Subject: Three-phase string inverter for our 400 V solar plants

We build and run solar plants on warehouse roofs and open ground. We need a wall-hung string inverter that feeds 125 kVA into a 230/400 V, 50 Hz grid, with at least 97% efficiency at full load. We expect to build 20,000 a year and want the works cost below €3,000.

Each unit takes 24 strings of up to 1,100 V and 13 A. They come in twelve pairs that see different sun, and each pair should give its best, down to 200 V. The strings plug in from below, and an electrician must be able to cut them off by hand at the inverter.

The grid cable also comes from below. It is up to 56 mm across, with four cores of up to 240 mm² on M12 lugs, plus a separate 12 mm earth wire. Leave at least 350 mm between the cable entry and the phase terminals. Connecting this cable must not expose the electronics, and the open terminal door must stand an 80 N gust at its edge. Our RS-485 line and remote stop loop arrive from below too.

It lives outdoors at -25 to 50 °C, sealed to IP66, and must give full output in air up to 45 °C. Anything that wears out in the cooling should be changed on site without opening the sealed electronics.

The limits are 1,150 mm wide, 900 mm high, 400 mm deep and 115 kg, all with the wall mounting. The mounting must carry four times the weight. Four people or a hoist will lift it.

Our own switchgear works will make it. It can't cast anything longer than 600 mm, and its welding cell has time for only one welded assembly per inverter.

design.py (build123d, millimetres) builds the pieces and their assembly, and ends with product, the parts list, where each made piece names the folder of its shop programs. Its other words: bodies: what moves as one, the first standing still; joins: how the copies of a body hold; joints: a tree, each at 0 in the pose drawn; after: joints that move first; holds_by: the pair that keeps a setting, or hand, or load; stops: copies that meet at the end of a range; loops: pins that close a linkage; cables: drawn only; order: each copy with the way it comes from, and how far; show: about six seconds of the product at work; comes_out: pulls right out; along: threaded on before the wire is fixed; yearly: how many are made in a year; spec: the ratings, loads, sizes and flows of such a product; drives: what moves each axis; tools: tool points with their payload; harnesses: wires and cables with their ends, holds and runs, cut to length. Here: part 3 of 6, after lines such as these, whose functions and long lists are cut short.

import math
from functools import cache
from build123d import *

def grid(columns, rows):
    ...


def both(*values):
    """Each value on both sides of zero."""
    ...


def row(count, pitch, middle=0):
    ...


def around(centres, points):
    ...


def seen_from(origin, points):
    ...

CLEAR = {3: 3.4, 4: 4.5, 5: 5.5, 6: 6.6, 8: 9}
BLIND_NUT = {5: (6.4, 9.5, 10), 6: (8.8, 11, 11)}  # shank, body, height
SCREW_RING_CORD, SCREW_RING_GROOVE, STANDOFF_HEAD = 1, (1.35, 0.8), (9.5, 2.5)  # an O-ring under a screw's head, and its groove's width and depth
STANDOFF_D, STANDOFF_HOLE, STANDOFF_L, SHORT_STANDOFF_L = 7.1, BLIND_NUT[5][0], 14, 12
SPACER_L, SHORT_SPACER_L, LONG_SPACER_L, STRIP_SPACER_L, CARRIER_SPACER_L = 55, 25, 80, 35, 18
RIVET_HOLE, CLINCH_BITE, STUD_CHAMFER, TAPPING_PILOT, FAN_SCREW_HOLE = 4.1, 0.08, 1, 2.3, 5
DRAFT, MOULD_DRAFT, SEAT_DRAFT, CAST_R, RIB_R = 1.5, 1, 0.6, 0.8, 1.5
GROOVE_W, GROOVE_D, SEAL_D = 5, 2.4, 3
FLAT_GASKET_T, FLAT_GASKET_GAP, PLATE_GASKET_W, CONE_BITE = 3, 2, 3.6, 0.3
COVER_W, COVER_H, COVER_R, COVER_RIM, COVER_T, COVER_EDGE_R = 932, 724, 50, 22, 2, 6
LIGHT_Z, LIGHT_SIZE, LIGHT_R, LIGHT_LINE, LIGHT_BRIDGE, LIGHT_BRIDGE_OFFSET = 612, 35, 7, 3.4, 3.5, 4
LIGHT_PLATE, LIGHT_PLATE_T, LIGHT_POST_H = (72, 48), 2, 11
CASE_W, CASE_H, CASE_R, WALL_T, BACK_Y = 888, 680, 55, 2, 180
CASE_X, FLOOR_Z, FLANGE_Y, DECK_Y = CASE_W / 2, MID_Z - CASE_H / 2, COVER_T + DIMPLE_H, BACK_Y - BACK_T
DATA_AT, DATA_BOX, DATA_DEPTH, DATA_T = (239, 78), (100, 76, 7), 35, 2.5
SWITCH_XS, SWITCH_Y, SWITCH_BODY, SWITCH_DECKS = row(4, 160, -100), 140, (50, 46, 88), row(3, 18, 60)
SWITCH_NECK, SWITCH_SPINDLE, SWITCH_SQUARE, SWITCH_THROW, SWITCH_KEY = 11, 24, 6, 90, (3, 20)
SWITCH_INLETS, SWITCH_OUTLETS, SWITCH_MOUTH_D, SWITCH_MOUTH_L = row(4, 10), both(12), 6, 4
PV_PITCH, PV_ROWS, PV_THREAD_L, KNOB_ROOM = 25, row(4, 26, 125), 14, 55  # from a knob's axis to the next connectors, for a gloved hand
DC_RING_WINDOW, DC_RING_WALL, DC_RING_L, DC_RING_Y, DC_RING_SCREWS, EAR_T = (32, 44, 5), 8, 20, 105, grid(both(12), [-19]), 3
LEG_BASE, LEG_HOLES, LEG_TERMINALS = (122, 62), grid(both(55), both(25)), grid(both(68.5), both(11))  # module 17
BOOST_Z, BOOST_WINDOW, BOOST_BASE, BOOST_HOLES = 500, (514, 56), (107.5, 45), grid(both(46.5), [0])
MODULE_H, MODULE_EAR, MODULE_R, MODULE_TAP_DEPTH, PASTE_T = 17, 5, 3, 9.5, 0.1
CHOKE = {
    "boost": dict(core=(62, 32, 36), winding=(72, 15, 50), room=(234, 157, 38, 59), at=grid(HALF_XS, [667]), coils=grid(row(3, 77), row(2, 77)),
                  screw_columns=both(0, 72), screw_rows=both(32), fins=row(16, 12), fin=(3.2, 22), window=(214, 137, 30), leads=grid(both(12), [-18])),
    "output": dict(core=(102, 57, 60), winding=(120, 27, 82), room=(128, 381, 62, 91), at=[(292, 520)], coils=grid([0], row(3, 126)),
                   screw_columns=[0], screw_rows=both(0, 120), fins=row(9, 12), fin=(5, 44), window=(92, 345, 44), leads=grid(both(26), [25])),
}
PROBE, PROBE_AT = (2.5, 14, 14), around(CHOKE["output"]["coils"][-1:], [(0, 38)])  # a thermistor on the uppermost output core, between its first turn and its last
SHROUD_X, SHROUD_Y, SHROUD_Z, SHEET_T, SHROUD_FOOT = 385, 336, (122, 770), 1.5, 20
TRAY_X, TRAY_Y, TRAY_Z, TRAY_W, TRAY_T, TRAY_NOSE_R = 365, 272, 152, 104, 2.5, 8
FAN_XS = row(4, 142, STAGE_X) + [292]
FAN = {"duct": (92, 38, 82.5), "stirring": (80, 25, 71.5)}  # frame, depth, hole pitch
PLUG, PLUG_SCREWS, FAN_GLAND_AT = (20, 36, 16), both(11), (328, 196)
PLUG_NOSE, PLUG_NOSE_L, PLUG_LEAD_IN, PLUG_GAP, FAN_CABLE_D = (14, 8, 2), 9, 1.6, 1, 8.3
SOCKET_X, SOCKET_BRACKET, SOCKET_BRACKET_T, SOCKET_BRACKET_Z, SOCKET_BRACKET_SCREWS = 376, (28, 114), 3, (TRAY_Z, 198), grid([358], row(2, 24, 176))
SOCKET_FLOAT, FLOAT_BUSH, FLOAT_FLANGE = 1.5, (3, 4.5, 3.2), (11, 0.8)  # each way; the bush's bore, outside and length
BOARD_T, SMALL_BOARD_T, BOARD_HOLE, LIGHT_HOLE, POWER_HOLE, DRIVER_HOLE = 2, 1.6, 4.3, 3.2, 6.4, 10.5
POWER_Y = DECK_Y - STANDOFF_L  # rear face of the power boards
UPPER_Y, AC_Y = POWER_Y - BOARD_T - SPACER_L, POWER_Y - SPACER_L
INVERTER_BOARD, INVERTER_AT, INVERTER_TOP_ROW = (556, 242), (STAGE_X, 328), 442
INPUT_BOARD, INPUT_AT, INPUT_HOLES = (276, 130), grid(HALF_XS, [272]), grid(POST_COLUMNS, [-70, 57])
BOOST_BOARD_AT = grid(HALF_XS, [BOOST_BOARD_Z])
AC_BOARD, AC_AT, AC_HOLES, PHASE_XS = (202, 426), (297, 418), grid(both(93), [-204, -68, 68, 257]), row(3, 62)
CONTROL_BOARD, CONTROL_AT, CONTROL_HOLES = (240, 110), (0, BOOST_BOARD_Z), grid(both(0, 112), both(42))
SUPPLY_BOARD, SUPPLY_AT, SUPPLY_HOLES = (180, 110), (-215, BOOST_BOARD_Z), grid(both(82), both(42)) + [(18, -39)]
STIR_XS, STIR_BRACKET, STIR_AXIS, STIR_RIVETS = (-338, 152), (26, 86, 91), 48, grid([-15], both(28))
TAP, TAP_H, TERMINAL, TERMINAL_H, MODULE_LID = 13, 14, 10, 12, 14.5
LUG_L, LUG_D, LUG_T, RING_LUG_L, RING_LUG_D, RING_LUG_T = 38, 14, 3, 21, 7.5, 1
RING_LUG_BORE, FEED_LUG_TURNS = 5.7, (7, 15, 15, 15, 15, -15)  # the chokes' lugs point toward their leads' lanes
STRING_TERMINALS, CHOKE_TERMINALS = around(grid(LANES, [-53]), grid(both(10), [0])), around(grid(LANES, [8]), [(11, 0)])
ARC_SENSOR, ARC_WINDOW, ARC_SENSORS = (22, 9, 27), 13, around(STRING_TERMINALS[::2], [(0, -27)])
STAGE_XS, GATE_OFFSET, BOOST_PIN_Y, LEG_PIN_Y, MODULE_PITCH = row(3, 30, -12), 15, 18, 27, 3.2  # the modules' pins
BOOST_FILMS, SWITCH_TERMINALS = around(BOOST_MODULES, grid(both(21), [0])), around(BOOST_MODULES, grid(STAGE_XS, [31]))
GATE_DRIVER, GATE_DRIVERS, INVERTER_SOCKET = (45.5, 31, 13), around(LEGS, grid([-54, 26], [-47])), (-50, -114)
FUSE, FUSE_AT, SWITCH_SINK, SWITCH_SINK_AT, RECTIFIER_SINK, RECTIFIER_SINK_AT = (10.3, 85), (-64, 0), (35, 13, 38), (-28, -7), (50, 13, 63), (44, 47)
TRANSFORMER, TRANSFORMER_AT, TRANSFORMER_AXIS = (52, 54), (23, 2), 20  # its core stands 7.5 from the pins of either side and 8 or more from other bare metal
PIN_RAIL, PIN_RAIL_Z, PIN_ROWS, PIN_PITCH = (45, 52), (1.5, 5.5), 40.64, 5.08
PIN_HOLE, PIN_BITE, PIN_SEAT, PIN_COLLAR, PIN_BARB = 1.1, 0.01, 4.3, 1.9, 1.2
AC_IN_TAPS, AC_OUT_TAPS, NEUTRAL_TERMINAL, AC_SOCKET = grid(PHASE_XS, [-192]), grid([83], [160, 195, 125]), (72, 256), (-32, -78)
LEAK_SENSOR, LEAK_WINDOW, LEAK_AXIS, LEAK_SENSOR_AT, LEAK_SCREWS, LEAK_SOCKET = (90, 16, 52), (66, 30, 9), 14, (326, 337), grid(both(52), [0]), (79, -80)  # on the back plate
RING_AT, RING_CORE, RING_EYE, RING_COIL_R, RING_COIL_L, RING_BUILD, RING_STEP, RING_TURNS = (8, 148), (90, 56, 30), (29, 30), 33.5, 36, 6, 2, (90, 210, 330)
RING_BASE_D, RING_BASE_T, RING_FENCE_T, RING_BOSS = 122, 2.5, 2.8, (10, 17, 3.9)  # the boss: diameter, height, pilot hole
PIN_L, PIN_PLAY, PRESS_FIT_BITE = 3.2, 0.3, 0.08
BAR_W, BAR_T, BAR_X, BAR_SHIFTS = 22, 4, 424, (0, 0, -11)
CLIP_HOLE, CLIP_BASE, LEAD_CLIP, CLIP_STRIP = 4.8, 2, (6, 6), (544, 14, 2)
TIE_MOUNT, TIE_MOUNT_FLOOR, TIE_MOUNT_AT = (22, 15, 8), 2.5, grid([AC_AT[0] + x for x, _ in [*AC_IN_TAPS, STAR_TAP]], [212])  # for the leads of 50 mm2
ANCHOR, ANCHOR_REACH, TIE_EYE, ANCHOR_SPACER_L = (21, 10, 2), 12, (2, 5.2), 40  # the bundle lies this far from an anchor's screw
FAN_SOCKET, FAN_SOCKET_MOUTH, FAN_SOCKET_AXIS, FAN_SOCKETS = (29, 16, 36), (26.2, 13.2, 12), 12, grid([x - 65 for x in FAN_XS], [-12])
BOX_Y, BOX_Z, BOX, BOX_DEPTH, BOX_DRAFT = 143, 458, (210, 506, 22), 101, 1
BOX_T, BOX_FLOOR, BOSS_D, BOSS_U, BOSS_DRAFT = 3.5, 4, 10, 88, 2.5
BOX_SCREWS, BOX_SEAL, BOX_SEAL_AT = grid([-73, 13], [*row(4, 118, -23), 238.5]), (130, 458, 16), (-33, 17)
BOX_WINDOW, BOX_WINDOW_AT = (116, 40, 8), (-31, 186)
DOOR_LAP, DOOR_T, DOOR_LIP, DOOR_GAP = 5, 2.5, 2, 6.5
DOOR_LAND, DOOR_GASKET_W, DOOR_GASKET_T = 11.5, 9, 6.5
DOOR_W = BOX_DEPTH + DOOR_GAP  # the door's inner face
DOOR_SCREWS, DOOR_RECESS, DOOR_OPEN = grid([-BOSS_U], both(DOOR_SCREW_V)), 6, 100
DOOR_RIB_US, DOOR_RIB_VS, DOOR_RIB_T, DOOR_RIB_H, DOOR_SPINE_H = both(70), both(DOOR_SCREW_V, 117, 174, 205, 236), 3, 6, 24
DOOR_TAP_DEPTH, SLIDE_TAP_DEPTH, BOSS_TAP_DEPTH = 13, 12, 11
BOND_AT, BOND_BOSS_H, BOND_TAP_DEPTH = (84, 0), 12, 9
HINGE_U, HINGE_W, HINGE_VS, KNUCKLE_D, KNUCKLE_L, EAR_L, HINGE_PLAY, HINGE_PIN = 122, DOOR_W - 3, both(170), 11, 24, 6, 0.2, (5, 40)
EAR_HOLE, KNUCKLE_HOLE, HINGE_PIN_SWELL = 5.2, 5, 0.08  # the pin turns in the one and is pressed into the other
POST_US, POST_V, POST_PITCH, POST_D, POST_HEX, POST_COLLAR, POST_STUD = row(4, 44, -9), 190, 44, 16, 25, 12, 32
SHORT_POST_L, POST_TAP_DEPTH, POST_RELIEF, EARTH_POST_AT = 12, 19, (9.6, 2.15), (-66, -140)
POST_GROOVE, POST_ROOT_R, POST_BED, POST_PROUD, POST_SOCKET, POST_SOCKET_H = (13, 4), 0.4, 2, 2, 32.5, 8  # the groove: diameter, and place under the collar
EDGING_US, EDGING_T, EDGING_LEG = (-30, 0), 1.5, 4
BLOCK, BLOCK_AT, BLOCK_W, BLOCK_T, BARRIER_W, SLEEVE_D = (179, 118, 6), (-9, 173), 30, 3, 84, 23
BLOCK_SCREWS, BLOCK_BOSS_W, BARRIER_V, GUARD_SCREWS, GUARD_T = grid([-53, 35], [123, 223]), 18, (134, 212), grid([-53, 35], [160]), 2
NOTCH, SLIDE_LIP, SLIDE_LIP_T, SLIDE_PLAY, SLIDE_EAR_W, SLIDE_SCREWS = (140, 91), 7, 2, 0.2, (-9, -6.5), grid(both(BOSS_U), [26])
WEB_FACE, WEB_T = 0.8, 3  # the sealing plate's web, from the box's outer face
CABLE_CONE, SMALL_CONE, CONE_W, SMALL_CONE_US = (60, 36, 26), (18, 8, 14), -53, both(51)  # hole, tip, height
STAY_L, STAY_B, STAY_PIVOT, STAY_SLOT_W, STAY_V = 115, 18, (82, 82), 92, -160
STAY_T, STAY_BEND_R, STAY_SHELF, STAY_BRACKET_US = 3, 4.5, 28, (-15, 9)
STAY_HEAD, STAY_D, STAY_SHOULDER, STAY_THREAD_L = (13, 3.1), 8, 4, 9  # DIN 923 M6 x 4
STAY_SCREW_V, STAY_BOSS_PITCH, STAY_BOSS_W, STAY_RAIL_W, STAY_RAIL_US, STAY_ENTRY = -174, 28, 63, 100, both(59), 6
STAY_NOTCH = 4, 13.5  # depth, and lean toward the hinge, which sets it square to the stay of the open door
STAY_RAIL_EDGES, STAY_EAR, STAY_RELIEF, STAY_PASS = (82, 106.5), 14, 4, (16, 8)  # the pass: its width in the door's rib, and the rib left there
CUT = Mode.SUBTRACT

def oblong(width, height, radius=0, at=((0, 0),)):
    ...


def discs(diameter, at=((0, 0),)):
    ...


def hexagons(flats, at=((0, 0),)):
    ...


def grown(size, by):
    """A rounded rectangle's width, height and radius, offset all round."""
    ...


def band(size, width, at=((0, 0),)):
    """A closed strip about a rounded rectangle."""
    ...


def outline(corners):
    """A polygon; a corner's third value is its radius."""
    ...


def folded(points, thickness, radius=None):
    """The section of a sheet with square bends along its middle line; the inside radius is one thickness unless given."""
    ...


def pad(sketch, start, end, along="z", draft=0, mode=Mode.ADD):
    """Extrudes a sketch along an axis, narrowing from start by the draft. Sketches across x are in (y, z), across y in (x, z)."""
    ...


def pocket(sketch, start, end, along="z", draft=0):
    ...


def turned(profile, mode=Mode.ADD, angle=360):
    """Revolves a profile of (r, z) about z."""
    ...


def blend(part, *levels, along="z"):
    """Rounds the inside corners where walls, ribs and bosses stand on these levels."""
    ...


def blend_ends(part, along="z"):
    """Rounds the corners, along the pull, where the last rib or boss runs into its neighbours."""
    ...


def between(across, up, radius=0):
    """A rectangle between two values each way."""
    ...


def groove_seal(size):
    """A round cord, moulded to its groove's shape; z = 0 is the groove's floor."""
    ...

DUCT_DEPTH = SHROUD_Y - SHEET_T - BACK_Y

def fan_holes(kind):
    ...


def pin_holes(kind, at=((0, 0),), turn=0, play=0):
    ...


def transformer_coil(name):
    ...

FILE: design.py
def make_outer_primary_winding():
    """The half at the link's plus, in one layer."""
    return transformer_coil("Outer primary winding")


def make_outer_barrier():
    return transformer_coil("Outer barrier")


def make_auxiliary_winding():
    """Gives 16 V for the controller."""
    return transformer_coil("Auxiliary winding")


def make_outer_wrap():
    """Between the windings and the core's outer legs."""
    return transformer_coil("Outer wrap")


# ---------------------------------------------------------------- AC box

SLIDE_SEAT = Location((0, -BOX[1] / 2, BOX_DEPTH), (BOX_DRAFT, 0, 0))  # the sealing plate follows the drafted wall
EAR_VS = [v + shift for v in HINGE_VS for shift in both((KNUCKLE_L + EAR_L) / 2 + HINGE_PLAY)]
BOX_RIM = grown(BOX, -BOX_T / 2)
STAY_RAIL_SCREWS, STAY_BOSSES = grid(STAY_RAIL_US, [STAY_SCREW_V]), grid([BOSS_U], [STAY_SCREW_V, STAY_SCREW_V - STAY_BOSS_PITCH])

BOX_TAPS = [(DOOR_SCREWS, BOX_DEPTH, DOOR_TAP_DEPTH), (STAY_BOSSES, STAY_BOSS_W, BOSS_TAP_DEPTH), (BLOCK_SCREWS, BLOCK_BOSS_W, BOSS_TAP_DEPTH)]


def stay_reach(angle):
    """How far from the hinge the stay's end lies along the door, at this opening."""
    u, w, turn = HINGE_U - STAY_PIVOT[0], HINGE_W - STAY_PIVOT[1], math.radians(angle)
    along, inward = u * math.cos(turn) - w * math.sin(turn), w * math.cos(turn) + u * math.sin(turn)
    return along + math.sqrt(STAY_L**2 - (inward - HINGE_W + STAY_SLOT_W) ** 2)


def hinge_ear():
    """A gusset on the box's rear wall with an eye above it, drafted both ways from the rim."""
    root, r = BOX[0] / 2 - BOX_T + 0.5, KNUCKLE_D / 2
    with BuildPart() as part:
        for end in (BOX_DEPTH - 33, HINGE_W + KNUCKLE_D):
            pad(between((0, BOX[0]), both(EAR_L / 2)), BOX_DEPTH, end, draft=BOX_DRAFT)
        pad(outline([(root, BOX_DEPTH - 32), (HINGE_U + r - 0.5, BOX_DEPTH - 8), (HINGE_U + r, BOX_DEPTH), (HINGE_U + r - 0.3, HINGE_W + r, 5),
                     (HINGE_U - r + 0.3, HINGE_W + r, 5), (HINGE_U - r, BOX_DEPTH), (root, BOX_DEPTH)]), *both(EAR_L), "y", mode=Mode.INTERSECT)
    return part.part


def plate_notch():
    with BuildPart() as part:
        pad(oblong(NOTCH[0], 4 * BOX_T), 1, -NOTCH[1], draft=BOX_DRAFT)
    return part.part


def ac_box_casting():
    """A cast tub on the housing's right wall, open toward the door, notched below for the sealing plate."""
    slide_bosses = [(SLIDE_SEAT * Pos(u, v, SLIDE_EAR_W[0])).position for u, v in SLIDE_SCREWS]
    bosses = [(u, v, BOX_DEPTH) for u, v in DOOR_SCREWS] + [(u, v, STAY_BOSS_W) for u, v in STAY_BOSSES] + [(p.X, p.Y, p.Z + 1) for p in slide_bosses]
    wall, ear, notch = BOX[0] / 2 - BOX_T + 1, hinge_ear(), plate_notch()
    with BuildPart() as part:
        pad(oblong(*BOX), BOX_DEPTH, 0, draft=BOX_DRAFT)
        pocket(oblong(*grown(BOX, -BOX_T)), BOX_DEPTH, BOX_FLOOR, draft=BOX_DRAFT)
        for u, v, top in bosses:
            root = BOSS_D + 2 * top * math.tan(math.radians(BOSS_DRAFT))
            pad(discs(root, [(u, v)]), 0, top, draft=BOSS_DRAFT)
            pad(between((u, math.copysign(wall, u)), row(2, 5, v)), BOX_FLOOR, top - 24, draft=BOX_DRAFT)
            blend_ends(part)
            pocket(discs(root - 6.5, [(u, v)]), 0, top - 18, draft=BOSS_DRAFT)
        pad(discs(BOSS_D + 1, BLOCK_SCREWS), BOX_FLOOR, BLOCK_BOSS_W, draft=BOSS_DRAFT)
        pad(discs(BOSS_D, [BOND_AT]), BOX_FLOOR, BOX_FLOOR + BOND_BOSS_H, draft=BOSS_DRAFT)
        pad(hexagons(POST_SOCKET, [EARTH_POST_AT]), BOX_FLOOR, EARTH_COLLAR_W + POST_SOCKET_H, draft=DRAFT)
        pocket(hexagons(POST_HEX + 0.9, [EARTH_POST_AT]), EARTH_COLLAR_W + POST_SOCKET_H, BOX_FLOOR, draft=DRAFT)  # keeps the earth post from turning
        with Locations(*grid([0], EAR_VS)):
            add(ear)
        fillet([edge for edge in part.edges(Select.NEW) if abs((edge % 0.5).Z) > 0.9], CAST_R)
        with Locations(SLIDE_SEAT):
            add(notch, mode=CUT)
            pocket(discs(BOSS_D + 2, SLIDE_SCREWS), SLIDE_EAR_W[0], 0)
        pocket(band(BOX_SEAL, GROOVE_W, [BOX_SEAL_AT]), 0, GROOVE_D, draft=2 * DRAFT)
        blend(part, GROOVE_D, BOX_FLOOR)
        pocket(oblong(*BOX_WINDOW, [BOX_WINDOW_AT]), 0, BOX_FLOOR)
    return part.part


def make_ac_box():
    with BuildPart() as part:
        add(ac_box_casting())
        pocket(discs(EAR_HOLE, [(HINGE_U, HINGE_W)]), *both(BOX[1] / 2), "y")
        with Locations(SLIDE_SEAT):
            pocket(discs(5, SLIDE_SCREWS), SLIDE_EAR_W[0], SLIDE_EAR_W[0] - SLIDE_TAP_DEPTH)  # M5
        for places, top, depth in BOX_TAPS:
            pocket(discs(5, places), top, top - depth)  # M5
        pocket(discs(4, [BOND_AT]), BOX_FLOOR + BOND_BOSS_H, BOX_FLOOR + BOND_BOSS_H - BOND_TAP_DEPTH)  # M4 for the door's earth strap
        pocket(discs(CLEAR[6], BOX_SCREWS), 0, BOX_FLOOR)
        pocket(discs(CLEAR[8], [EARTH_POST_AT]), 0, BOX_FLOOR)
    return part.part


def make_ac_box_seal():
    return groove_seal(BOX_SEAL)


def door_spines():
    """Two ribs, deepest between the screws, that carry the gasket's push from the door's ends; the stay passes through a dip in one."""
    (_, first), (_, second) = DOOR_SCREWS
    reach, (width, left_over) = 2 * DOOR_RIB_VS[-1] + 4 * DOOR_RIB_T, STAY_PASS
    dip = outline([(-2 * width, -DOOR_SPINE_H), (2 * width, -DOOR_SPINE_H), (width / 2, -left_over, 10), (-width / 2, -left_over, 10)])
    with BuildPart() as part:
        pad(oblong(DOOR_RIB_T, reach, DOOR_RIB_T / 2, grid(DOOR_RIB_US, [0])), 0, -DOOR_SPINE_H, draft=DRAFT)
        pad(outline([(-reach / 2, 0), (-reach / 2, -DOOR_RIB_H - 1), (first, -DOOR_SPINE_H), (second, -DOOR_SPINE_H), (reach / 2, -DOOR_RIB_H - 1), (reach / 2, 0)]),
            *both(BOX[0] / 2), "x", mode=Mode.INTERSECT)
        pocket(Pos(STAY_V + STAY_SHOULDER + STAY_T / 2, 0) * dip, 0, BOX[0] / 2, "x")
    return part.part


def ac_door_casting():
    """z = 0 is its inner face; its thick rim carries the gasket. The screws' bosses bottom on the box and limit the gasket's squeeze."""
    size, axis = grown(BOX, DOOR_LAP), [(HINGE_U, HINGE_W - DOOR_W)]
    with BuildPart() as part:
        pad(oblong(*size), -DOOR_LIP, DOOR_T, draft=DRAFT)
        fillet(part.edges().group_by(Axis.Z)[-1], 2)
        pocket(oblong(*grown(size, -DOOR_LAND)), -DOOR_LIP, 0, draft=2 * DRAFT)
        pad(discs(17, DOOR_SCREWS), 0, -DOOR_GAP, draft=2 * DRAFT)
        pad(discs(BOSS_D, STAY_RAIL_SCREWS), 0, STAY_RAIL_W - DOOR_W, draft=2 * DRAFT)
        add(door_spines())
        for v in DOOR_RIB_VS:
            start = -BOSS_U if (-BOSS_U, v) in DOOR_SCREWS else DOOR_RIB_US[0]
            end = BOSS_U + 6 if abs(v) == -STAY_SCREW_V else DOOR_RIB_US[1]  # toward the hinges
            pad(between((start, end), row(2, DOOR_RIB_T, v)), 0, -DOOR_RIB_H, draft=2 * DRAFT)
            blend_ends(part)
        pad(discs(BOSS_D - 1, [BOND_AT]), 0, -BOND_BOSS_H, draft=DRAFT)
        for v in HINGE_VS:
            span = row(2, KNUCKLE_L, v)
            pad(between((size[0] / 2 - 3, HINGE_U), (0, DOOR_T)), *span, "y")
            pad(between((size[0] / 2 - 1, HINGE_U), (-DOOR_LIP, 0)), *span, "y")
            pad(discs(KNUCKLE_D, axis), *span, "y")
            pocket(oblong(KNUCKLE_D + 2, KNUCKLE_L - 2 * EAR_L + 1, 1, [(HINGE_U, v)]), DOOR_T, -KNUCKLE_D, draft=DRAFT)
        pocket(discs(12.5, DOOR_SCREWS), DOOR_T, DOOR_T - DOOR_RECESS, draft=4 * DRAFT)
        blend(part, 0, DOOR_T - DOOR_RECESS)
        pocket(discs(5 + 2 * SCREW_RING_GROOVE[0], DOOR_SCREWS), DOOR_T - DOOR_RECESS, DOOR_T - DOOR_RECESS - SCREW_RING_GROOVE[1], draft=2 * DRAFT)  # for O-rings: the screws lie inside the gasket
    return part.part


def make_ac_door():
    with BuildPart() as part:
        add(ac_door_casting())
        pocket(discs(KNUCKLE_HOLE, [(HINGE_U, HINGE_W - DOOR_W)]), *both(BOX[1] / 2), "y")  # reamed for a press fit
        pocket(discs(CLEAR[5], DOOR_SCREWS), DOOR_T, -DOOR_GAP)
        pocket(discs(4, STAY_RAIL_SCREWS), STAY_RAIL_W - DOOR_W, -1)  # M4
        pocket(discs(4, [BOND_AT]), -BOND_BOSS_H, BOND_TAP_DEPTH - BOND_BOSS_H)  # M4 for the earth strap
    return part.part


def make_door_gasket():
    with BuildPart() as part:
        pad(band(BOX_RIM, DOOR_GASKET_W), 0, -DOOR_GASKET_T)
    return part.part


def make_stay():
    """A flat link; the origin is its pivot."""
    with BuildPart() as part:
        pad(oblong(STAY_L + STAY_B, STAY_B, STAY_B / 2, [(STAY_L / 2, 0)]), 0, STAY_T)
        pocket(discs(6.2, grid([0, STAY_L], [0])), 0, STAY_T)
    return part.part


def make_stay_bracket():
    """The origin is its upper screw, on a boss in the box."""
    shelf, half = STAY_V - STAY_SCREW_V, STAY_T / 2
    pivot = seen_from((BOSS_U, STAY_BOSS_W), [STAY_PIVOT])
    with BuildPart() as part:
        pad(folded([(-STAY_BOSS_PITCH - 8, half), (shelf + half, half), (shelf + half, STAY_SHELF)], STAY_T, STAY_BEND_R), *STAY_BRACKET_US, "x")
        pocket(discs(CLEAR[5], seen_from(STAY_BOSSES[0], STAY_BOSSES)), 0, STAY_T)
        pocket(discs(STAY_D + 0.2, pivot), shelf, shelf + STAY_T, "y")
    return part.part


def make_stay_rail():
    """A slotted bar on two bent ears; one end of the slot stops the door. The stay's screw enters at the other, which it can't reach once the hinge is pinned.
    Pushed into the notch, the screw locks the open door both ways."""
    shelf, half, width = STAY_V - STAY_SCREW_V, STAY_T / 2, STAY_D + 0.3
    shut, wide = HINGE_U - stay_reach(0) - STAY_ENTRY - width / 2, HINGE_U - stay_reach(DOOR_OPEN) + STAY_D / 2
    low, high, slot = (w - STAY_RAIL_W for w in (*STAY_RAIL_EDGES, STAY_SLOT_W))
    inside, faces, (depth, lean) = STAY_RAIL_US[1] - STAY_EAR / 2, (shelf, shelf + STAY_T), STAY_NOTCH
    with BuildPart() as part:
        for u in STAY_RAIL_US:
            pad(folded([(-7, -half), (shelf + half, -half), (shelf + half, low)], STAY_T, STAY_BEND_R), *row(2, STAY_EAR, u), "x")
        pad(between(both(inside), (low, -STAY_T - STAY_BEND_R)), *faces, "y")
        pad(between(both(inside - STAY_RELIEF), (low, high), 3), *faces, "y")
        pocket(discs(CLEAR[4], grid(STAY_RAIL_US, [0])), 0, -STAY_T)
        pocket(between((shut, wide), row(2, width, slot), width), *faces, "y")
        pocket(between((shut, shut + width), (low, slot)), *faces, "y")
        pocket(Pos(wide - width / 2, slot) * Rot(0, 0, -lean) * oblong(width, width + depth, width, [(0, depth / 2)]), *faces, "y")
    return part.part


def notch_sizes(inset):
    """Half width at the rim, depth and half width at the bottom, this far inside the notch's edge."""
    half, depth = NOTCH[0] / 2 - inset, NOTCH[1] - inset
    return half, depth, half - depth * math.tan(math.radians(BOX_DRAFT))


def notch_outline(inset):
    half, depth, corner = notch_sizes(inset)
    return outline([(-half, 0), (-corner, -depth), (corner, -depth), (half, 0)])


def make_plate_gasket():
    """Lies in the sealing plate's grooves, at its free width; the notch's taper squeezes it."""
    with BuildPart() as part:
        pad(notch_outline(GROOVE_D - PLATE_GASKET_W), 0, FLAT_GASKET_T)
        pocket(notch_outline(GROOVE_D), 0, FLAT_GASKET_T)
    return part.part


def plate_ear_slab():
    """The drafted layer in which the sealing plate's two ears lie."""
    with BuildPart() as part:
        pad(between(both(BOX[0] / 2), (SLIDE_EAR_W[0] - 0.25, SLIDE_EAR_W[1] + 0.25)), 0, 2 * SLIDE_SCREWS[0][1], "y", SEAT_DRAFT)
    return part.part


def make_sealing_plate():
    """Slides into the notch, its grooves over the box's wall, which lies from y = 0 inward; z = 0 is the rim."""
    half, depth, corner = notch_sizes(GROOVE_D)
    groove = (-SLIDE_PLAY, BOX_T + SLIDE_PLAY)
    rim, top = half + SLIDE_LIP, groove[1] + SLIDE_LIP_T
    web = notch_outline(GROOVE_D)
    with BuildSketch() as hollow:
        add(web)
        offset(amount=-SLIDE_LIP_T)
    with BuildPart() as ears:
        for side, (u, v) in zip((-1, 1), SLIDE_SCREWS):
            pad(outline([(side * (half - 14), 0), (side * (half - 1), 0), (side * (half - 1), top), (side * rim, top),
                         (u + side * 8, v - 2, 6), (u + side * 6, v + 7, 4), (u - side * 8, v + 7, 4)]), 0, -depth)
        add(plate_ear_slab(), mode=Mode.INTERSECT)
        pocket(discs(CLEAR[5], SLIDE_SCREWS), 0, -depth)
    with BuildPart() as part:
        pad(between(both(rim), (-depth - SLIDE_LIP, -3), 2), groove[0] - SLIDE_LIP_T, top, "y")
        for side in (-1, 1):
            pocket(between(groove, (-2 * depth, 0)), side * rim, side * corner, "x", SEAT_DRAFT)
        pocket(between(both(corner + 0.1), groove), -depth - SLIDE_LIP, -depth, draft=SEAT_DRAFT)
        pad(web, groove[0], top, "y", SEAT_DRAFT)
        pocket(hollow.sketch, top, WEB_FACE, "y", MOULD_DRAFT)
        blend(part, WEB_FACE, along="y")
        add(ears.part)
        pocket(discs(CABLE_CONE[0], [(0, CONE_W)]), WEB_FACE, WEB_FACE - WEB_T, "y")
        pocket(discs(SMALL_CONE[0], grid(SMALL_CONE_US, [CONE_W])), WEB_FACE, WEB_FACE - WEB_T, "y")
    return part.part


def rubber_cone(hole, tip, height):
    """A shut cone that is cut open to suit the cable; its groove grips the web, whose face is z = 0."""
    r, wall = hole / 2 + CONE_BITE, 1.5
    with BuildPart() as part:
        turned([(0, height), (tip / 2, height), (r - 0.5, wall), (r + 2.5, wall), (r + 2.5, 0), (r, 0), (r, -WEB_T), (r + 1.5, -WEB_T), (r + 1.5, -WEB_T - wall),
                (r - 2, -WEB_T - wall), (r - 2, 1), (tip / 2 - 1, height - wall), (0, height - wall)])
    return part.part


def make_cable_cone():
    return rubber_cone(*CABLE_CONE)


def make_small_cone():
    return rubber_cone(*SMALL_CONE)


POST_AT = grid(POST_US, [POST_V])
POST_SEAT, POST_END = BLOCK_W + BLOCK_T, BAR_X - CASE_X
COLLAR_W, EARTH_COLLAR_W = POST_SEAT + POST_BED, BOX_FLOOR + SHORT_POST_L
PHASE_POST_L, NEUTRAL_END = COLLAR_W - POST_END, COLLAR_W - SHORT_POST_L


def make_terminal_block():
    """A deck with barriers between the posts, sleeves through the housing's wall and a skirt that shuts the window; z = 0 is the housing.
    It is moulded round the posts: their hexagons take the spanner's torque, their collars and grooves the cables' pull."""
    skirt = BOX_FLOOR + FLAT_GASKET_GAP
    barriers = grid(row(5, POST_PITCH, BLOCK_AT[0]), [sum(BARRIER_V) / 2])
    with BuildPart() as part:
        pad(oblong(*BLOCK, [BLOCK_AT]), POST_SEAT, skirt, draft=0.5)
        pocket(oblong(*grown(BLOCK, -2.5), [BLOCK_AT]), skirt, BLOCK_W, draft=0.5)
        pad(oblong(2.8, BARRIER_V[1] - BARRIER_V[0], 0, barriers), POST_SEAT, BARRIER_W, draft=0.5)
        pad(discs(6.6, GUARD_SCREWS), POST_SEAT, BARRIER_W, draft=0.5)
        pocket(discs(3, GUARD_SCREWS), BLOCK_W, BLOCK_W + 8, draft=SEAT_DRAFT)
        pad(hexagons(POST_SOCKET, POST_AT), POST_SEAT, COLLAR_W + POST_SOCKET_H, draft=MOULD_DRAFT)
        pad(discs(SLEEVE_D, POST_AT[:3]), BLOCK_W, POST_END + POST_PROUD, draft=0.5)
        pad(discs(SLEEVE_D, POST_AT[3:]), BLOCK_W, NEUTRAL_END + POST_PROUD, draft=0.5)
        pad(discs(16, BLOCK_SCREWS), BLOCK_W, BLOCK_BOSS_W, draft=MOULD_DRAFT)
        blend(part, BLOCK_W)
        pocket(discs(11.5, BLOCK_SCREWS), POST_SEAT, BLOCK_BOSS_W + BLOCK_T, draft=MOULD_DRAFT)  # wells lengthen the creepage to the screws
        pocket(discs(CLEAR[5], BLOCK_SCREWS), BLOCK_BOSS_W, POST_SEAT)
        pocket(discs(TAPPING_PILOT, GUARD_SCREWS), BARRIER_W, BARRIER_W - 9)
        with Locations(*[(*at, COLLAR_W) for at in POST_AT]):
            add(post_blank(PHASE_POST_L), mode=CUT)
    return part.part


def make_terminal_gasket():
    with BuildPart() as part:
        pad(band(grown(BLOCK, -1.2), 5), 0, FLAT_GASKET_T)
    return part.part


def make_terminal_guard():
    with BuildPart() as part:
        pad(oblong(*BLOCK), 0, GUARD_T)
        pocket(discs(CLEAR[3], seen_from(BLOCK_AT, GUARD_SCREWS)), 0, GUARD_T)
    return part.part


def post_blank(length):
    """A stud M12 on a hexagon collar, whose underside is z = 0, and a grooved shank."""
    groove_d, under = POST_GROOVE
    with BuildPart() as part:
        pad(discs(groove_d), 0, -length)
        pad(discs(POST_D), 0, -under)
        pad(discs(POST_D), -under - POST_RELIEF[1], -length)
        pad(hexagons(POST_HEX), 0, POST_COLLAR)
        fillet(part.edges().filter_by(GeomType.CIRCLE).sort_by(Axis.Z)[-1], POST_ROOT_R)
        pad(discs(POST_RELIEF[0]), POST_COLLAR, POST_COLLAR + POST_RELIEF[1])
        pad(discs(12), POST_COLLAR + POST_RELIEF[1], POST_COLLAR + POST_STUD)
        chamfer(part.edges().group_by(Axis.Z)[-1], STUD_CHAMFER)
    return part.part


def terminal_post(length):
    with BuildPart() as part:
        add(post_blank(length))
        pocket(discs(8), -length, POST_TAP_DEPTH - length)  # M8
    return part.part


def make_phase_post():
    return terminal_post(PHASE_POST_L)


def make_short_post():
    """For neutral and for earth."""
    return terminal_post(SHORT_POST_L)


# ---------------------------------------------------------------- bought parts

HEADS = {  # diameter, height, diameter of the crown, key (0 for a cross recess)
    ("ISO7380", 5): (9.5, 2.75, 3.8, 3), ("ISO7380", 6): (10.5, 3.3, 4.8, 4),
    ("ISO4762", 5): (8.5, 5, 7.7, 4), ("ISO4762", 6): (10, 6, 9, 5), ("ISO4762", 8): (13, 8, 11.6, 6),
    ("ISO7045", 3): (5.6, 2.4, 3.2, 0), ("ISO7045", 4): (8, 3.1, 4.9, 0), ("ISO7045", 5): (9.5, 3.7, 5.7, 0), ("ISO7045", 6): (12, 4.6, 7.3, 0),
    ("TAPPING", 2.9): (5.5, 2.4, 3.6, 0), ("TAPPING", 4.8): (9.1, 4, 6.1, 0),
}


def screw(standard, d, length):
    across, high, crown, key = HEADS[standard, d]
    shoulder = {"ISO7380": 0.25, "ISO4762": 0.9}.get(standard, 0.5) * high
    tip, point = (0.1 * d, 0.8 * d) if standard == "TAPPING" else (0.4 * d, 0.1 * d)
    with BuildPart() as part:
        turned([(0, -length), (tip, -length), (d / 2, point - length), (d / 2, 0), (across / 2, 0), (across / 2, shoulder), (crown / 2, high), (0, high)])
        for recess in [hexagons(key)] if key else [oblong(0.8 * d, 0.2 * d), oblong(0.2 * d, 0.8 * d)]:
            pocket(recess, high, 0.4 * high)
    return part.part


def nut(d, flats, height):
    with BuildPart() as part:
        pad(hexagons(flats), 0, height)
        pocket(discs(d), 0, height)
    return part.part


def ring(bore, outside, height):
    with BuildPart() as part:
        pad(discs(outside), 0, height)
        pocket(discs(bore), 0, height)
    return part.part


def solder_pins(kind):
    if kind:
        pad(pin_holes(kind, play=PIN_PLAY), 0, -PIN_L)


def can(diameter, height, edge):
    with BuildPart() as part:
        pad(discs(diameter), 0, height)
        chamfer(part.edges().filter_by(GeomType.CIRCLE), edge)
    return part.part


def case(size, pins=None):
    """A boxed part that stands on a board."""
    with BuildPart() as part:
        pad(oblong(*size[:2], 1.5), 0, size[2])
        chamfer(part.edges().group_by(Axis.Z)[-1], 0.8)
        solder_pins(pins)
    return part.part


def rivet(grip):
    with BuildPart() as part:
        turned([(0, 2.4), (2, 1.8), (3.5, 0), (2, 0), (2, -grip), (3.5, -grip), (2, -grip - 1.8), (0, -grip - 2.4)])
    return part.part


def clinch_nut(d, size, shank_length):
    shank, body, height = size
    with BuildPart() as part:
        pad(discs(body), 0, height)
        pad(discs(shank + CLINCH_BITE), 0, -shank_length)
        pocket(discs(d), -shank_length, height - 1)
    return part.part


def blind_nut(d):
    """Shut at its end; the sheet flows into an undercut all round its shank and seals it, metal to metal."""
    return clinch_nut(d, BLIND_NUT[d], WALL_T - 0.1)


def make_blind_standoff():
    with BuildPart() as part:
        pad(discs(STANDOFF_D), 0, STANDOFF_L)
        pad(discs(STANDOFF_HOLE + CLINCH_BITE), 0, 0.1 - WALL_T)
        pad(discs(STANDOFF_HEAD[0]), 0, STANDOFF_HEAD[1])
        pocket(discs(4), STANDOFF_L, STANDOFF_L - 10)
    return part.part


def o_ring(bore, cord):
    with BuildPart() as part:
        Torus((bore + cord) / 2, cord / 2)
    return part.part


def spacer(length):
    with BuildPart() as part:
        pad(hexagons(7), 0, length)
        pad(discs(4), 0, -8)
        pocket(discs(4), length, length - 10)
    return part.part


def arrowhead(panel):
    """A split barb that snaps through a panel, whose face is z = 0."""
    stem, barb = CLIP_HOLE / 2 - 0.05, CLIP_HOLE / 2 + 0.4
    turned([(0, 0), (stem, 0), (stem, -panel), (barb, -panel), (1.2, -panel - 3), (0, -panel - 3)])
    pocket(oblong(8, 1.6), -0.5, -panel - 3)


def wire_saddle(width, height, panel):
    """A slit loop on an arrowhead."""
    with BuildPart() as part:
        pad(between(both(width / 2 + 1.2), (0, CLIP_BASE + height + 1.2), 1.2), -2.5, 2.5, "x")
        pocket(between(both(width / 2), (CLIP_BASE, CLIP_BASE + height), 0.8), -2.5, 2.5, "x")
        pocket(oblong(6, 0.8), CLIP_BASE + height - 1, CLIP_BASE + height + 2)
        arrowhead(panel)
    return part.part


def make_fan_socket():
    """Its foot snaps into the tray, z = 0; the fan's plug enters from +y."""
    (width, height, length), axis = FAN_SOCKET, [(0, FAN_SOCKET_AXIS)]
    with BuildPart() as part:
        pad(oblong(width, height, 2, axis), *both(length / 2), "y")
        pad(oblong(12, 20, 2), 0, FAN_SOCKET_AXIS - height / 2)
        pocket(oblong(*FAN_SOCKET_MOUTH[:2], 0, axis), length / 2, length / 2 - FAN_SOCKET_MOUTH[2], "y")
        pad(oblong(1.5, 0.8, 0, grid(row(4, 6), [FAN_SOCKET_AXIS])), length / 2 - FAN_SOCKET_MOUTH[2], length / 2 - 1, "y")  # Superseal 1.5 tabs
        arrowhead(TRAY_T)
    return part.part


def make_window_edging():
    """Keeps the neutral's lead off an edge of the window between box and housing, y = 0."""
    with BuildPart() as part:
        pad(between((-EDGING_LEG, EDGING_T), (-WALL_T - EDGING_T, BOX_FLOOR + EDGING_T), 1), *EDGING_US, "x")
        pocket(between((-EDGING_LEG, 0), (-WALL_T, BOX_FLOOR)), *EDGING_US, "x")
    return part.part


def make_tie_anchor():
    """The origin is its screw's seat; the bundle lies on the bar beyond the tie's eye, toward +x."""
    length, width, thickness = ANCHOR
    with BuildPart() as part:
        pad(oblong(length, width, 2, [((length - width) / 2, 0)]), 0, thickness)
        pocket(oblong(*TIE_EYE, 0, [(ANCHOR_REACH - 4, 0)]), 0, thickness)
        pocket(discs(CLEAR[4]), 0, thickness)
    return part.part


def make_tie_mount():
    """A saddle with a sunk screw; the lead lies along x, and the tie passes under it through a tunnel."""
    length, width, height = TIE_MOUNT
    with BuildPart() as part:
        pad(oblong(length, width, 2), 0, height)
        pocket(oblong(*TIE_EYE[::-1], 0, grid(both(length / 2 - 4), [height / 2])), *both(width / 2), "y")
        pocket(discs(8.4), TIE_MOUNT_FLOOR, height)
        pocket(discs(CLEAR[4]), 0, height)
    return part.part


def solder_terminal(d, width, height, pins):
    with BuildPart() as part:
        pad(oblong(width, width, 1), 0, height)
        pocket(discs(d), height, 1)
        solder_pins(pins)
    return part.part


def make_terminal_screw():
    """With a captive conical washer, pressed flat."""
    with BuildPart() as part:
        add(Pos(0, 0, 1) * screw("ISO7045", 4, 10))
        pad(discs(9), 0, 1)
    return part.part


def ring_lug(hole, eye):
    barrel = [(0, RING_LUG_D / 2)]
    with BuildPart() as part:
        pad(between((-4.5, 13), both(4.5), 4.5), 0, RING_LUG_T)
        pad(discs(eye), 0, RING_LUG_T)
        pad(discs(RING_LUG_D - 0.5, barrel), 9.5, RING_LUG_L, "x")
        pocket(discs(RING_LUG_BORE, barrel), 15, RING_LUG_L, "x")
        pocket(discs(hole), 0, RING_LUG_T)
    return part.part


def make_cable_lug():
    """As crimped, with its barrel full of strands."""
    with BuildPart() as part:
        pad(between((-9, 18), both(9), 4), 0, LUG_T)
        pad(discs(LUG_D, [(0, LUG_D / 2 + 0.5)]), 14, LUG_L, "x")
        pocket(discs(6.4), 0, LUG_T)  # lug M6
    return part.part


def make_pv_plus():
    """PV male, panel kind; z = 0 is the wall's outer face."""
    with BuildPart() as part:
        turned([(0, -PV_THREAD_L), (6, -PV_THREAD_L), (6, 0), (9.4, 0), (9.4, 7), (6, 9), (6, 36), (4.85, 36), (4.85, 31), (4.05, 31), (4.05, 13), (2, 13), (2, 22), (0, 22)])
    return part.part


def make_pv_minus():
    """PV female, panel kind."""
    with BuildPart() as part:
        turned([(0, -PV_THREAD_L), (6, -PV_THREAD_L), (6, 0), (9.4, 0), (9.4, 13), (4.6, 13), (4.6, 17.5), (4, 17.5), (4, 35.5), (2.1, 35.5), (2.1, 18), (0, 18)])
        for side in (-1, 1):
            pad(outline([(side * a, z) for a, z in [(6.6, 13), (8, 13), (8, 25), (9.2, 25), (7.6, 30), (6.6, 30)]]), -2, 2, "x")  # latch arms
    return part.part


def gland(d, flats, height, thread):
    with BuildPart() as part:
        pad(discs(d), 0, -thread)
        pad(hexagons(flats), 0, 3.5)
        turned([(0, 3.5), (d / 2, 3.5), (d / 2, 5.5), (flats / 2 + 1, 5.5), (flats / 2 + 1, height, d / 5), (0, height)])
        pocket(discs(d / 2), -thread, height - 12)
        pocket(discs(d / 2), height, height - 2)  # down to the seal
    return part.part


def make_fan_gland():
    """Its seal is drawn shut on the fans' cable."""
    with BuildPart() as part:
        add(gland(16, 19, 25, 8))
        Hole(FAN_CABLE_D / 2)
    return part.part


def make_data_gland():
    """With a ribbed cap, and a blanking plug as delivered."""
    with BuildPart() as part:
        add(gland(25, 30, 27, 10))
        with PolarLocations(15.5, 6):
            pad(oblong(3, 5, 1), 6, 20)
    return part.part


def make_breather():
    with BuildPart() as part:
        turned([(3, -10), (6, -10), (6, 0), (12, 0), (12, 3, 1.5), (0, 3), (0, 0), (3, 0)])
    return part.part


def make_switch_body():
    """Three decks of two poles behind the snap mechanism; z = 0 is the wall's inner face, the neck points out."""
    width, depth, height = SWITCH_BODY
    with BuildPart() as part:
        pad(oblong(width - 4, depth - 4, 4), 0, -height)
        pad(oblong(width, depth, 4), 0, -30)
        for deck in SWITCH_DECKS:
            pad(oblong(width, depth, 4), 8 - deck, -8 - deck)
        decks = [-deck for deck in SWITCH_DECKS]
        pocket(discs(SWITCH_MOUTH_D, grid(SWITCH_INLETS, decks)), width / 2, width / 2 - SWITCH_MOUTH_L, "x")  # two strings to a pole
        pocket(discs(SWITCH_MOUTH_D, grid(SWITCH_OUTLETS, decks)), depth / 2, depth / 2 - SWITCH_MOUTH_L, "y")
        pad(discs(16), 0, SWITCH_NECK)
        pad(oblong(*grown((*SWITCH_KEY, 0.5), -0.1)), 0, WALL_T - 0.2)
        pocket(discs(9.1), SWITCH_NECK, -20)
        pocket(outline([(-2, -2), (14, -2), (14, 14), (-2, 14)]), -10, -16.2)  # the stop arm's quadrant
    return part.part


def make_switch_spindle():
    with BuildPart() as part:
        pad(discs(9), -19.9, SWITCH_NECK + 1)
        pad(oblong(SWITCH_SQUARE, SWITCH_SQUARE), SWITCH_NECK + 1, SWITCH_SPINDLE)
        pad(between((0, 13), both(2)), -10.1, -16.1)
        pocket(discs(3), SWITCH_SPINDLE, SWITCH_SPINDLE - 8)
    return part.part


def fan_frame(kind):
    """The air enters at z = 0; four struts at the outlet carry the motor."""
    size, depth, _ = FAN[kind]
    with BuildPart() as part:
        pad(oblong(size, size, 5), 0, depth)
        pocket(discs(size - 4), 0, depth)
        pocket(discs(4.3, fan_holes(kind)), 0, depth)
        pad(discs(0.45 * size), depth - 3, depth)
        pad(oblong(size - 2, 4), depth - 3, depth)
        pad(oblong(4, size - 2), depth - 3, depth)
        pad(discs(12), 6, depth - 3)
    return part.part


def fan_rotor(kind):
    size, depth, _ = FAN[kind]
    hub, low, high, chord = 0.45 * size, 2, depth - 3.2, 0.09 * size
    with BuildPart() as part:
        pad(discs(hub), low, high)
        with PolarLocations(0, 7):
            pad(outline([(chord, low + 1), (chord - 2, low + 1), (-chord, high - 2), (2 - chord, high - 2)]), hub / 2 - 3, size / 2 - 4, "x")
        pocket(discs(12.1), 5.9, high)
    return part.part


def make_inverter_module():
    """Module 17: one three-level leg."""
    with BuildPart() as part:
        pad(oblong(*LEG_BASE, MODULE_R), 0, MODULE_LID)
        pad(oblong(92, 6, 1, [(0, -LEG_PIN_Y)]), MODULE_LID, MODULE_H)
        pad(pin_holes("leg module", play=-PRESS_FIT_BITE), MODULE_H, MODULE_H + PIN_L)
        pocket(oblong(14, 14, 0, LEG_HOLES), MODULE_EAR, MODULE_H)
        pad(oblong(152, 38, 2), 6.5, MODULE_LID)
        pad(oblong(14, 14, 1, LEG_TERMINALS), MODULE_LID, MODULE_H)
        pocket(discs(CLEAR[5], LEG_HOLES), 0, MODULE_EAR)
        pocket(discs(6, LEG_TERMINALS), MODULE_H, MODULE_H - MODULE_TAP_DEPTH)
    return part.part

def make_boost_module():
    """Three switches and diodes."""
    with BuildPart() as part:
        pad(oblong(*BOOST_BASE, MODULE_R), 0, MODULE_LID)
        pad(oblong(102, 7, 1, grid([0], both(BOOST_PIN_Y))), MODULE_LID, MODULE_H)
        pad(pin_holes("boost module", play=-PRESS_FIT_BITE), MODULE_H, MODULE_H + PIN_L)
        pocket(oblong(16, 16, 0, BOOST_HOLES), MODULE_EAR, MODULE_H)
        pocket(discs(CLEAR[5], BOOST_HOLES), 0, MODULE_EAR)
    return part.part


def paste(base, holes):
    """Printed through a stencil, as wide as the module's base plate."""
    with BuildPart() as part:
        pad(oblong(*base, MODULE_R), 0, -PASTE_T)
        pocket(discs(CLEAR[5], holes), 0, -PASTE_T)
    return part.part


def make_gate_driver():
    """A small board with its transformer, on a pin header at each end."""
    length, width, height = GATE_DRIVER
    with BuildPart() as part:
        pad(oblong(2.5, width - 2, 0, grid(both(length / 2 - 2.75), [0])), 0, 3)
        pad(oblong(length, width, 1), 3, 4.5)
        pad(oblong(18, 22, 2), 4.5, height)
    return part.part


def make_leakage_sensor():
    """A cased ring core round the phase leads and the star's; z = 0 is the seat of its ears."""
    length, thickness, height = LEAK_SENSOR
    with BuildPart() as part:
        pad(oblong(2 * LEAK_SCREWS[1][0] + 12, 12, 6), 0, EAR_T)
        pad(oblong(length, height, 16, [(0, LEAK_AXIS)]), *both(thickness / 2), "y")
        pocket(oblong(*LEAK_WINDOW, [(0, LEAK_AXIS)]), *both(thickness / 2), "y")
        pocket(discs(CLEAR[4], LEAK_SCREWS), 0, EAR_T)
    return part.part


def make_arc_sensor():
    """A cased current transformer round a tracker's plus lead; its window passes the lug."""
    with BuildPart() as part:
        add(case(ARC_SENSOR, "arc sensor"))
        pocket(discs(ARC_WINDOW, [(0, TERMINAL_H + RING_LUG_D / 2)]), *both(ARC_SENSOR[1]), "y")
    return part.part


def make_dc_filter_ring():
    """A cased oval core round an isolator's six leads; z = 0 is the seat of its foot."""
    axis, ends, (x, y) = [(0, SWITCH_DECKS[1] - STANDOFF_L)], both(DC_RING_L / 2), DC_RING_SCREWS[1]
    with BuildPart() as part:
        pad(between(both(x + 6), (y - 6, ends[1]), 3), 0, EAR_T)
        pad(oblong(EAR_T, DC_RING_L, 0, grid(both(x), [0])), 0, axis[0][1])
        pad(oblong(*grown(DC_RING_WINDOW, DC_RING_WALL), axis), *ends, "y")
        pocket(oblong(*DC_RING_WINDOW, axis), *ends, "y")
        pocket(discs(CLEAR[4], DC_RING_SCREWS), 0, EAR_T)
    return part.part


def make_choke_thermistor():
    with BuildPart() as part:
        pad(oblong(*PROBE[:2]), 0, PROBE[2])
    return part.part


def clip_sink(size):
    width, depth, height = size
    fins = width // 5
    with BuildPart() as part:
        pad(oblong(width, 2.5, 0, [(0, 1.25 - depth / 2)]), 0, height)
        pad(oblong(1.4, depth, 0, grid(row(fins, (width - 1.4) / (fins - 1)), [0])), 0, height)
        solder_pins("rectifier sink")
    return part.part


def make_stay_screw():
    """A pan head with a shoulder, which runs in the bracket or the rail."""
    across, high = STAY_HEAD
    with BuildPart() as part:
        pad(discs(across), 0, high)
        pad(discs(STAY_D), 0, -STAY_SHOULDER)
        pad(discs(6), -STAY_SHOULDER, -STAY_SHOULDER - STAY_THREAD_L)
        pocket(oblong(across, 1.6), high, high / 2)
    return part.part


def make_hinge_pin():
    """Three grooves swell its middle half, which bites into the door's knuckle."""
    d, length = HINGE_PIN
    with BuildPart() as part:
        add(can(d, length, 0.5))
        pad(discs(d + HINGE_PIN_SWELL), length / 4, 3 * length / 4)
        with PolarLocations(d / 2, 3):
            pocket(outline([(-0.4, 0), (0.2, -0.4), (0.2, 0.4)]), length / 4, 3 * length / 4)
    return part.part


def make_transformer_pin():
    """Its collar lies between the board and the bobbin, and takes the wire's end."""
    with BuildPart() as part:
        add(can(PIN_HOLE + PIN_BITE, PIN_L + PIN_SEAT, 0.2))
        pad(discs(PIN_COLLAR), PIN_L, PIN_L + PIN_RAIL_Z[0])
        pad(discs(PIN_BARB), PIN_L + PIN_SEAT - 1, PIN_L + PIN_SEAT - 0.6, draft=10)
    return part.part


def make_supply_fuse():
    """A cartridge with a solder tab on each cap."""
    cap, length = FUSE
    axis = [(0, cap / 2 + 2)]
    with BuildPart() as part:
        pad(discs(cap - 1, axis), -length / 2, length / 2, "x")
        for side in (-1, 1):
            pad(discs(cap, axis), side * length / 2, side * (length / 2 - 10), "x")
            pad(oblong(8, 6, 0, [(side * (length / 2 - 5), 0)]), 0, cap / 2)
        solder_pins("fuse")
    return part.part


def make_tray_plug():
    """The origin is the middle of its mating face, which looks along +x."""
    length, width, height = PLUG
    with BuildPart() as part:
        pad(oblong(width, height, 1), -length, 0, "x")
        pad(oblong(*PLUG_NOSE), 0, PLUG_NOSE_L, "x")
        chamfer(part.edges().group_by(Axis.X)[-1], PLUG_LEAD_IN)
        pocket(discs(TAPPING_PILOT, grid([-length / 2], PLUG_SCREWS)), -height / 2, 2)
    return part.part


def make_float_bush():
    """Longer than the bracket is thick, so that the socket's screw clamps the bush alone."""
    bore, outside, length = FLOAT_BUSH
    with BuildPart() as part:
        pad(discs(outside), 0, length)
        pad(discs(FLOAT_FLANGE[0]), length, length + FLOAT_FLANGE[1])
        Hole(bore / 2)
    return part.part


def make_tray_socket():
    length = SOCKET_X - TRAY_X
    with BuildPart() as part:
        pad(oblong(*PLUG[1:], 1), PLUG_GAP, length, "x")
        pocket(oblong(*grown(PLUG_NOSE, 0.2)), 0, PLUG_NOSE_L + PLUG_GAP, "x")
        chamfer(part.faces().sort_by(Axis.X)[0].inner_wires().edges(), PLUG_LEAD_IN)
        pocket(discs(TAPPING_PILOT, grid(PLUG_SCREWS, [0])), length, PLUG_GAP + 1, "x")
    return part.part


# ---------------------------------------------------------------- places

def front(x, y, z):
    """The piece's z toward the viewer, its y up."""
    return Location((x, y, z), (90, 0, 0))


def rear(x, y, z):
    return Location((x, y, z), (-90, 0, 0))


def right(x, y, z):
    return Plane((x, y, z), x_dir=(0, 1, 0), z_dir=(1, 0, 0)).location


def left(x, y, z):
    return Plane((x, y, z), x_dir=(0, -1, 0), z_dir=(-1, 0, 0)).location


def down(x, y, z):
    return Location((x, y, z), (180, 0, 0))


def at_depth(points, y, facing=front):
    return [facing(x, y, z) for x, z in points]


def at_height(points, z, facing=Pos):
    return [facing(x, y, z) for x, y in points]


def at_side(points, x, facing=right):
    return [facing(x, y, z) for y, z in points]


def in_box(points, w, facing=right):
    return at_side(around([(BOX_Y, BOX_Z)], points), CASE_X + w, facing)


def on_board(piece, points, height=0, turn=0):
    """Places on the face of each copy of a board, from its middle."""
    seats, thickness = BOARDS[piece]
    return [seat * Location((x, y, thickness + height), turn) for seat in seats for x, y in points]


def coils(kind, depth):
    return at_depth(around(CHOKE[kind]["at"], CHOKE[kind]["coils"]), BACK_Y + depth)


BOX_FRAME = right(CASE_X, BOX_Y, BOX_Z)
SLIDE_FRAME = BOX_FRAME * SLIDE_SEAT
INNER_FLOOR, DATA_Z, DUCT_Y = FLOOR_Z + WALL_T, FLOOR_Z - FLAT_GASKET_GAP, BACK_Y + DUCT_DEPTH
POWER_FACE, INPUT_FACE, AC_FACE = POWER_Y - BOARD_T, UPPER_Y - BOARD_T, AC_Y - BOARD_T
CARRIER_FACE, CONTROL_Y, LIGHT_Y = UPPER_Y - SHEET_T, UPPER_Y - SHORT_STANDOFF_L, COVER_T + LIGHT_POST_H + SMALL_BOARD_T
STRIP_FACE = POWER_FACE - STRIP_SPACER_L - CLIP_STRIP[2]
FAN_Z, PLUG_Z, STIR_Y = TRAY_Z + TRAY_T, TRAY_Z + TRAY_T + PLUG[2] / 2, CARRIER_FACE - STIR_AXIS
FAN_AT, SOCKET_SCREWS = grid(FAN_XS, [TRAY_Y]), around([(TRAY_Y, PLUG_Z)], grid(PLUG_SCREWS, [0]))
HINGE_AT, STAY_Z = (CASE_X + HINGE_W, BOX_Y + HINGE_U), BOX_Z + STAY_V
STAY_ENDS = [(CASE_X + STAY_PIVOT[1], BOX_Y + STAY_PIVOT[0]), (CASE_X + STAY_SLOT_W, HINGE_AT[1] - stay_reach(0))]
STAY_ANGLE = math.degrees(math.atan2(STAY_ENDS[1][1] - STAY_ENDS[0][1], STAY_ENDS[1][0] - STAY_ENDS[0][0]))
BOARDS = {  # places and thickness
    "Inverter board": (at_depth([INVERTER_AT], POWER_Y), BOARD_T),
    "Boost board": (at_depth(BOOST_BOARD_AT, POWER_Y), BOARD_T),
    "Input board": (at_depth(INPUT_AT, UPPER_Y), BOARD_T),
    "AC board": (at_depth([AC_AT], AC_Y), BOARD_T),
    "Control board": (at_depth([CONTROL_AT], CONTROL_Y), SMALL_BOARD_T),
    "Supply board": (at_depth([SUPPLY_AT], CONTROL_Y), SMALL_BOARD_T),
    "Data board": (at_height([DATA_AT], INNER_FLOOR + STANDOFF_L), SMALL_BOARD_T),
    "Light board": ([front(0, LIGHT_Y, LIGHT_Z)], SMALL_BOARD_T),
}
WIRE_TERMINALS = [  # use, board, places, and the way that the lugs point
    ("strings", "Input board", STRING_TERMINALS, -90), ("chokes", "Input board", CHOKE_TERMINALS, 90),
    ("switches", "Boost board", SWITCH_TERMINALS, 90), ("neutral", "AC board", [NEUTRAL_TERMINAL], 90)]
RING_FRAME = on_board("AC board", [RING_AT], RING_BASE_T + RING_BUILD + RING_CORE[2] / 2)[0]
RING_COILS = [RING_FRAME * Rot(0, 0, turn) * Pos(RING_COIL_R, 0) for turn in RING_TURNS]
TRANSFORMER_FRAME = on_board("Supply board", [TRANSFORMER_AT], TRANSFORMER_AXIS)[0]
